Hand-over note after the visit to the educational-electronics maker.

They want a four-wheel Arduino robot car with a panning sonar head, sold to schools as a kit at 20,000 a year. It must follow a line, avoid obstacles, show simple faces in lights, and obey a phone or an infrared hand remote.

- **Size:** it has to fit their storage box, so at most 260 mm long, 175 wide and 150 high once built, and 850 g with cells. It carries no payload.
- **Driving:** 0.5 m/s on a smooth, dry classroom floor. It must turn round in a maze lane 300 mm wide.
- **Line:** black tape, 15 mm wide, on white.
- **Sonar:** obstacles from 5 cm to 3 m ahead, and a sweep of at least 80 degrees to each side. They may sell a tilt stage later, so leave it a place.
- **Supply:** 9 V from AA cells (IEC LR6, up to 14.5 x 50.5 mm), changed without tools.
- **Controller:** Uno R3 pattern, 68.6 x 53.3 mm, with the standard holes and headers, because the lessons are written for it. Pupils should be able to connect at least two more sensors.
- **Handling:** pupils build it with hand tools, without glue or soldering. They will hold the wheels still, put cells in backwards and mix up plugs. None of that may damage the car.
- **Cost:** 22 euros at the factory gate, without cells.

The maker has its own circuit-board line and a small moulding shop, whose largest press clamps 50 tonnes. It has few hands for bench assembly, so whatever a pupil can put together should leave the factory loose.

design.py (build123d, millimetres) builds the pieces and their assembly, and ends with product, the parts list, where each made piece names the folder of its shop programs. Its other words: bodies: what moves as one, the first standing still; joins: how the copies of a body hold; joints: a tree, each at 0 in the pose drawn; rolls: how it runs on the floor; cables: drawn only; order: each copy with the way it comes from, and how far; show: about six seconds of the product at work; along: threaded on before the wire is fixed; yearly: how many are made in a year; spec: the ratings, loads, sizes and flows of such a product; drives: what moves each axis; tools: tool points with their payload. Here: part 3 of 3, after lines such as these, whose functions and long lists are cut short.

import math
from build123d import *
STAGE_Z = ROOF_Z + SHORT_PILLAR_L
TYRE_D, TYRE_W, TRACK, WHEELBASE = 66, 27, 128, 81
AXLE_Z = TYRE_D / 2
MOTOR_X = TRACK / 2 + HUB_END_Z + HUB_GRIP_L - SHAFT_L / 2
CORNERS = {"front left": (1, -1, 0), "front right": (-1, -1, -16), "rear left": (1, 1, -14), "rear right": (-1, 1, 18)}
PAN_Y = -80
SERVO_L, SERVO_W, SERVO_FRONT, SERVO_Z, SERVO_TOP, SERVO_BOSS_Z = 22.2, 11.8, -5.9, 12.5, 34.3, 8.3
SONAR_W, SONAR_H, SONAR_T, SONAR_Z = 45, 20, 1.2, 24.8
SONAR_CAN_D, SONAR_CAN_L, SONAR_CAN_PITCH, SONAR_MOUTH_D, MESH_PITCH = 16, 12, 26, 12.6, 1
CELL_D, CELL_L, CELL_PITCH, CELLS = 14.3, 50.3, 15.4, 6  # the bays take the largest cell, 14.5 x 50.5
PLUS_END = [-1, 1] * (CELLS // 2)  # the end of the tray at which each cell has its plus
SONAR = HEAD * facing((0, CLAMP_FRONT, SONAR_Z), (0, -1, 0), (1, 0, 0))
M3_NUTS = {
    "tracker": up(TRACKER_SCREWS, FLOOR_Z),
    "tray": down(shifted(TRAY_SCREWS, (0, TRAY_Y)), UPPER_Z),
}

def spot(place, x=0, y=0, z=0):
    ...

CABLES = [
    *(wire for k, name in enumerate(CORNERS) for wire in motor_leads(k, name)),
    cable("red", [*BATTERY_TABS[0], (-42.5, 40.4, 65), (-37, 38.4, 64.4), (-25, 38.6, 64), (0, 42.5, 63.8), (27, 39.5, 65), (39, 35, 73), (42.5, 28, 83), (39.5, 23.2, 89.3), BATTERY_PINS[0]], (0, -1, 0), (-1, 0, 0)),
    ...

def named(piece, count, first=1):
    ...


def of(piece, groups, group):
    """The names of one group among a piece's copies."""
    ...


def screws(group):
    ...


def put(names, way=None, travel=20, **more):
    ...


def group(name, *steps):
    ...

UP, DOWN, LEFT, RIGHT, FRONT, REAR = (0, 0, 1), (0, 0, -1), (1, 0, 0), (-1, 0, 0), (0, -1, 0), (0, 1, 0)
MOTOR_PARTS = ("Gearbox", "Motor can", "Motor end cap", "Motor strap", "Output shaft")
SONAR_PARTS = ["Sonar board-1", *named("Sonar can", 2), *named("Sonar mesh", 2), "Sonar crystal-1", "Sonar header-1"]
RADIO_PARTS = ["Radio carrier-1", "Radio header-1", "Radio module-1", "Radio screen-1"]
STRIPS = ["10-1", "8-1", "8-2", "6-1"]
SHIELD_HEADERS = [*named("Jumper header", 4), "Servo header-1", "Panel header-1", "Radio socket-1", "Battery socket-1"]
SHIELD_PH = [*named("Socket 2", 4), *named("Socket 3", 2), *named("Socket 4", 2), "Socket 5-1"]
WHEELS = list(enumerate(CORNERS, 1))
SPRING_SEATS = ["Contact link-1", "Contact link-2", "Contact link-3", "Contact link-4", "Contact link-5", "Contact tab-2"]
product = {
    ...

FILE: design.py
    "joins": [
        *([f"Rim-{k}", f"Output shaft-{k}", "press"] for k, _ in WHEELS),
        # the beads snap behind the lips, and drive by the friction of their 2.5 % stretch, about 0.2 N m
        *([f"Tyre-{k}", f"Rim-{k}", "snap"] for k, _ in WHEELS),
        ["Horn-1", "Servo output-1", "press"],
        *([f"{side} bracket-1", "Servo case-1", "clamp"] for side in ("Left", "Right")),
        *([f"{side} tie-1", other, "tie"] for side in ("Left", "Right") for other in ("Sonar board-1", f"{side} bracket-1")),
        *([part, "Controller-1", "solder"] for part in ["USB shell-1", "Programming header-1", *(f"Socket strip {s}" for s in STRIPS)]),
        *([part, "Shield-1", "solder"] for part in [*(f"Pin strip {s}" for s in STRIPS), "Motor driver-1", *SHIELD_HEADERS, *SHIELD_PH]),
        *([part, "Tracker board-1", "solder"] for part in [*named("Line sensor", 3), "Tracker socket-1"]),
        ["Socket 4-3", "LED board-1", "solder"],
        # plugs and caps hold by their sprung contacts
        *([f"Pin strip {s}", f"Socket strip {s}", "press"] for s in STRIPS),
        *([f"{colour} jumper-{k}", f"Jumper header-{k}", "press"] for colour in ("Red", "Blue") for k in (1, 2, 3, 4)),
        *([f"Plug 2-{k}", f"Socket 2-{k}", "press"] for k in (1, 2, 3, 4)),
        ["Battery plug-1", "Battery socket-1", "press"],
        ["Plug 4-1", "Socket 4-1", "press"], ["Plug 4-2", "Socket 4-3", "press"], ["Plug 5-1", "Socket 5-1", "press"], ["Plug 5-2", "Tracker socket-1", "press"],
        ["Pin plug 3-1", "Servo header-1", "press"], ["Pin plug 4-1", "Sonar header-1", "press"], ["Pin plug 4-2", "Panel header-1", "press"],
        ["Radio header-1", "Radio socket-1", "press"],
        *([eyelet, "Battery tray-1", "stake"] for eyelet in named("Eyelet", 2 * CELLS)),
        ["Eyelet-1", "Contact tab-1", "stake"], [f"Eyelet-{CELLS}", "Contact tab-2", "stake"],
        *([spring, seat, "solder"] for spring, seat in zip(named("Contact spring", CELLS), SPRING_SEATS)),
        *([cell, "Battery tray-1", "snap"] for cell in named("Cell", CELLS)),
    ],
    "joints": [
        *({"name": f"{name} wheel", "type": "hinge", "on": "frame", "moves": f"{name} wheel", "at": [s * MOTOR_X, e * WHEELBASE / 2, AXLE_Z], "axis": [1, 0, 0]} for name, (s, e, _) in CORNERS.items()),
        {"name": "pan", "type": "hinge", "on": "frame", "moves": "head", "at": [0, PAN_Y, STAGE_Z + SERVO_BOSS_Z], "axis": [0, 0, 1], "range": [-90, 90]},
    ],
    "drives": [
        *({"joint": f"{name} wheel", "by": [f"Gearbox-{k}", f"Output shaft-{k}"], "rated": 0.03, "peak": 0.05, "speed": 1200} for k, name in WHEELS),
        {"joint": "pan", "by": ["Servo output-1", "Servo case-1"], "rated": 0.06, "peak": 0.18, "speed": 500},
    ],
    "tools": [{"on": "Sonar board-1", "at": list(spot(SONAR, 0, 0, SONAR_T + SONAR_CAN_L)), "payload_kg": 0}],
    "rolls": {"along": [0, -1, 0], "wheels": [[f"{name} wheel", f"Tyre-{k}"] for k, name in WHEELS]},
    "cables": CABLES,
    "order": [
        put("Lower deck-1"),
        group("tracker", put("Tracker board-1"), *(put([f"Line sensor-{k}", f"Line emitter-{k}"], DOWN) for k in (1, 2, 3)), put("Tracker socket-1", UP), put("Plug 5-2", UP)),
        put("@tracker", DOWN), put(named("Tracker screw", 2), DOWN), put(of("Nut", M3_NUTS, "tracker"), UP),
        *(step for k, name in WHEELS for s in [CORNERS[name][0]] for step in (
            group(f"{name} motor", put(f"{part}-{k}" for part in MOTOR_PARTS), put(f"Motor block-{k}", (-s, 0, 0)),
                  put(named("Motor screw", 2, 2 * k - 1), (s, 0, 0), 35), put(named("Motor nut", 2, 2 * k - 1), (-s, 0, 0))),
            put(f"@{name} motor", UP, 40))),
        put(screws("blocks"), DOWN), put(named("Long pillar", 6), UP), put(screws("long pillars, below"), DOWN),
        group("panel", put("LED board-1"), put("Socket 4-3", REAR), put("Plug 4-2", UP), put(named("Panel spacer", 4), FRONT), put("Panel plate-1", FRONT),
              put(named("Panel screw", 4), FRONT), put(named("Panel nut", 4), REAR)),
        put("@panel", UP, 45),
        group("stand", put("Head base-1"), put("Horn-1", UP), put(named("Horn screw", 4), DOWN), put(named("Short pillar", 4), DOWN), put(screws("head base"), UP)),
        group("head", put(["Servo case-1", "Servo output-1"]), put("Right bracket-1", RIGHT), put("Left bracket-1", LEFT), put(named("Bracket screw", 2), LEFT),
              put("@stand", DOWN), put("Servo screw-1", DOWN), put(SONAR_PARTS, FRONT, 30), put(["Left tie-1", "Right tie-1"], in_place="tied"), put("Pin plug 4-1", UP)),
        # springs and leads are soldered on away from the tray, which the heat would melt; the leads go out through the wall as their tabs go in, and get their plug last
        *(group(f"contact {k}", put(seat), put(f"Contact spring-{k}", (0, end, 0), 6)) for k, (seat, end) in enumerate(zip(SPRING_SEATS, PLUS_END), 1)),
        group("tray", put("Battery tray-1"), *(put(f"@contact {k}", path=[[0, PLUS_END[k - 1] * 0.6, 0], [0, 0, 20]]) for k in range(1, CELLS)),
              *(put(tab, path=[[0, 0.6, 0], [1.5, 0, 0], [0, 0, 20]]) for tab in ("Contact tab-1", f"@contact {CELLS}")),
              put(named("Eyelet", CELLS), REAR, 8), put(named("Eyelet", CELLS, CELLS + 1), FRONT, 8)),
        group("controller", put("Controller-1"), put(["USB shell-1", "USB insert-1"], UP), put(["Programming header-1", *(f"Socket strip {s}" for s in STRIPS)], UP)),
        group("top", put("Upper deck-1"), put("@head", UP, 30), put(named("Short pillar", 4, 5), UP), put(screws("short pillars, below"), DOWN),
              put("@tray", UP), put(named("Tray screw", 2), UP), put(of("Nut", M3_NUTS, "tray"), DOWN), put("@controller", UP, 30), put([*screws("controller"), "Small-head screw-1"], UP)),
        put("@top", UP, 40), put(screws("long pillars, above"), UP),
        *(step for k, name in WHEELS for out in [(CORNERS[name][0], 0, 0)] for step in (
            group(f"{name} wheel", put(f"Rim-{k}"), put(f"Tyre-{k}", out, 30)), put(f"@{name} wheel", out, 35))),
        group("shield", put("Shield-1"), put([f"Pin strip {s}" for s in STRIPS], DOWN), put(["Motor driver-1", *SHIELD_PH], UP), *(put(header, UP) for header in SHIELD_HEADERS)),
        put("@shield", UP, 30), put(named("Red jumper", 4), UP), put(named("Blue jumper", 4), UP),
        put([*named("Plug 2", 4), "Battery plug-1"], LEFT, 10), put("Plug 4-1", FRONT, 10), put("Plug 5-1", REAR, 10), put("Pin plug 3-1", UP), put("Pin plug 4-2", UP),
        put(RADIO_PARTS, UP), put(named("Cell", CELLS), UP),
    ],
    "show": [
        {"light": True, "seconds": 0.4},
        {"move": {"roll": 220}, "seconds": 1.5},
        {"move": {"pan": 80}, "seconds": 0.8},
        {"move": {"pan": -80}, "seconds": 1.2},
        {"move": {"pan": 0}, "seconds": 0.6},
        {"move": {"roll": 0}, "seconds": 1.5},
    ],
    "spec": {"size": [155, 234, 131], "grams": 750, "volts": 9},
}
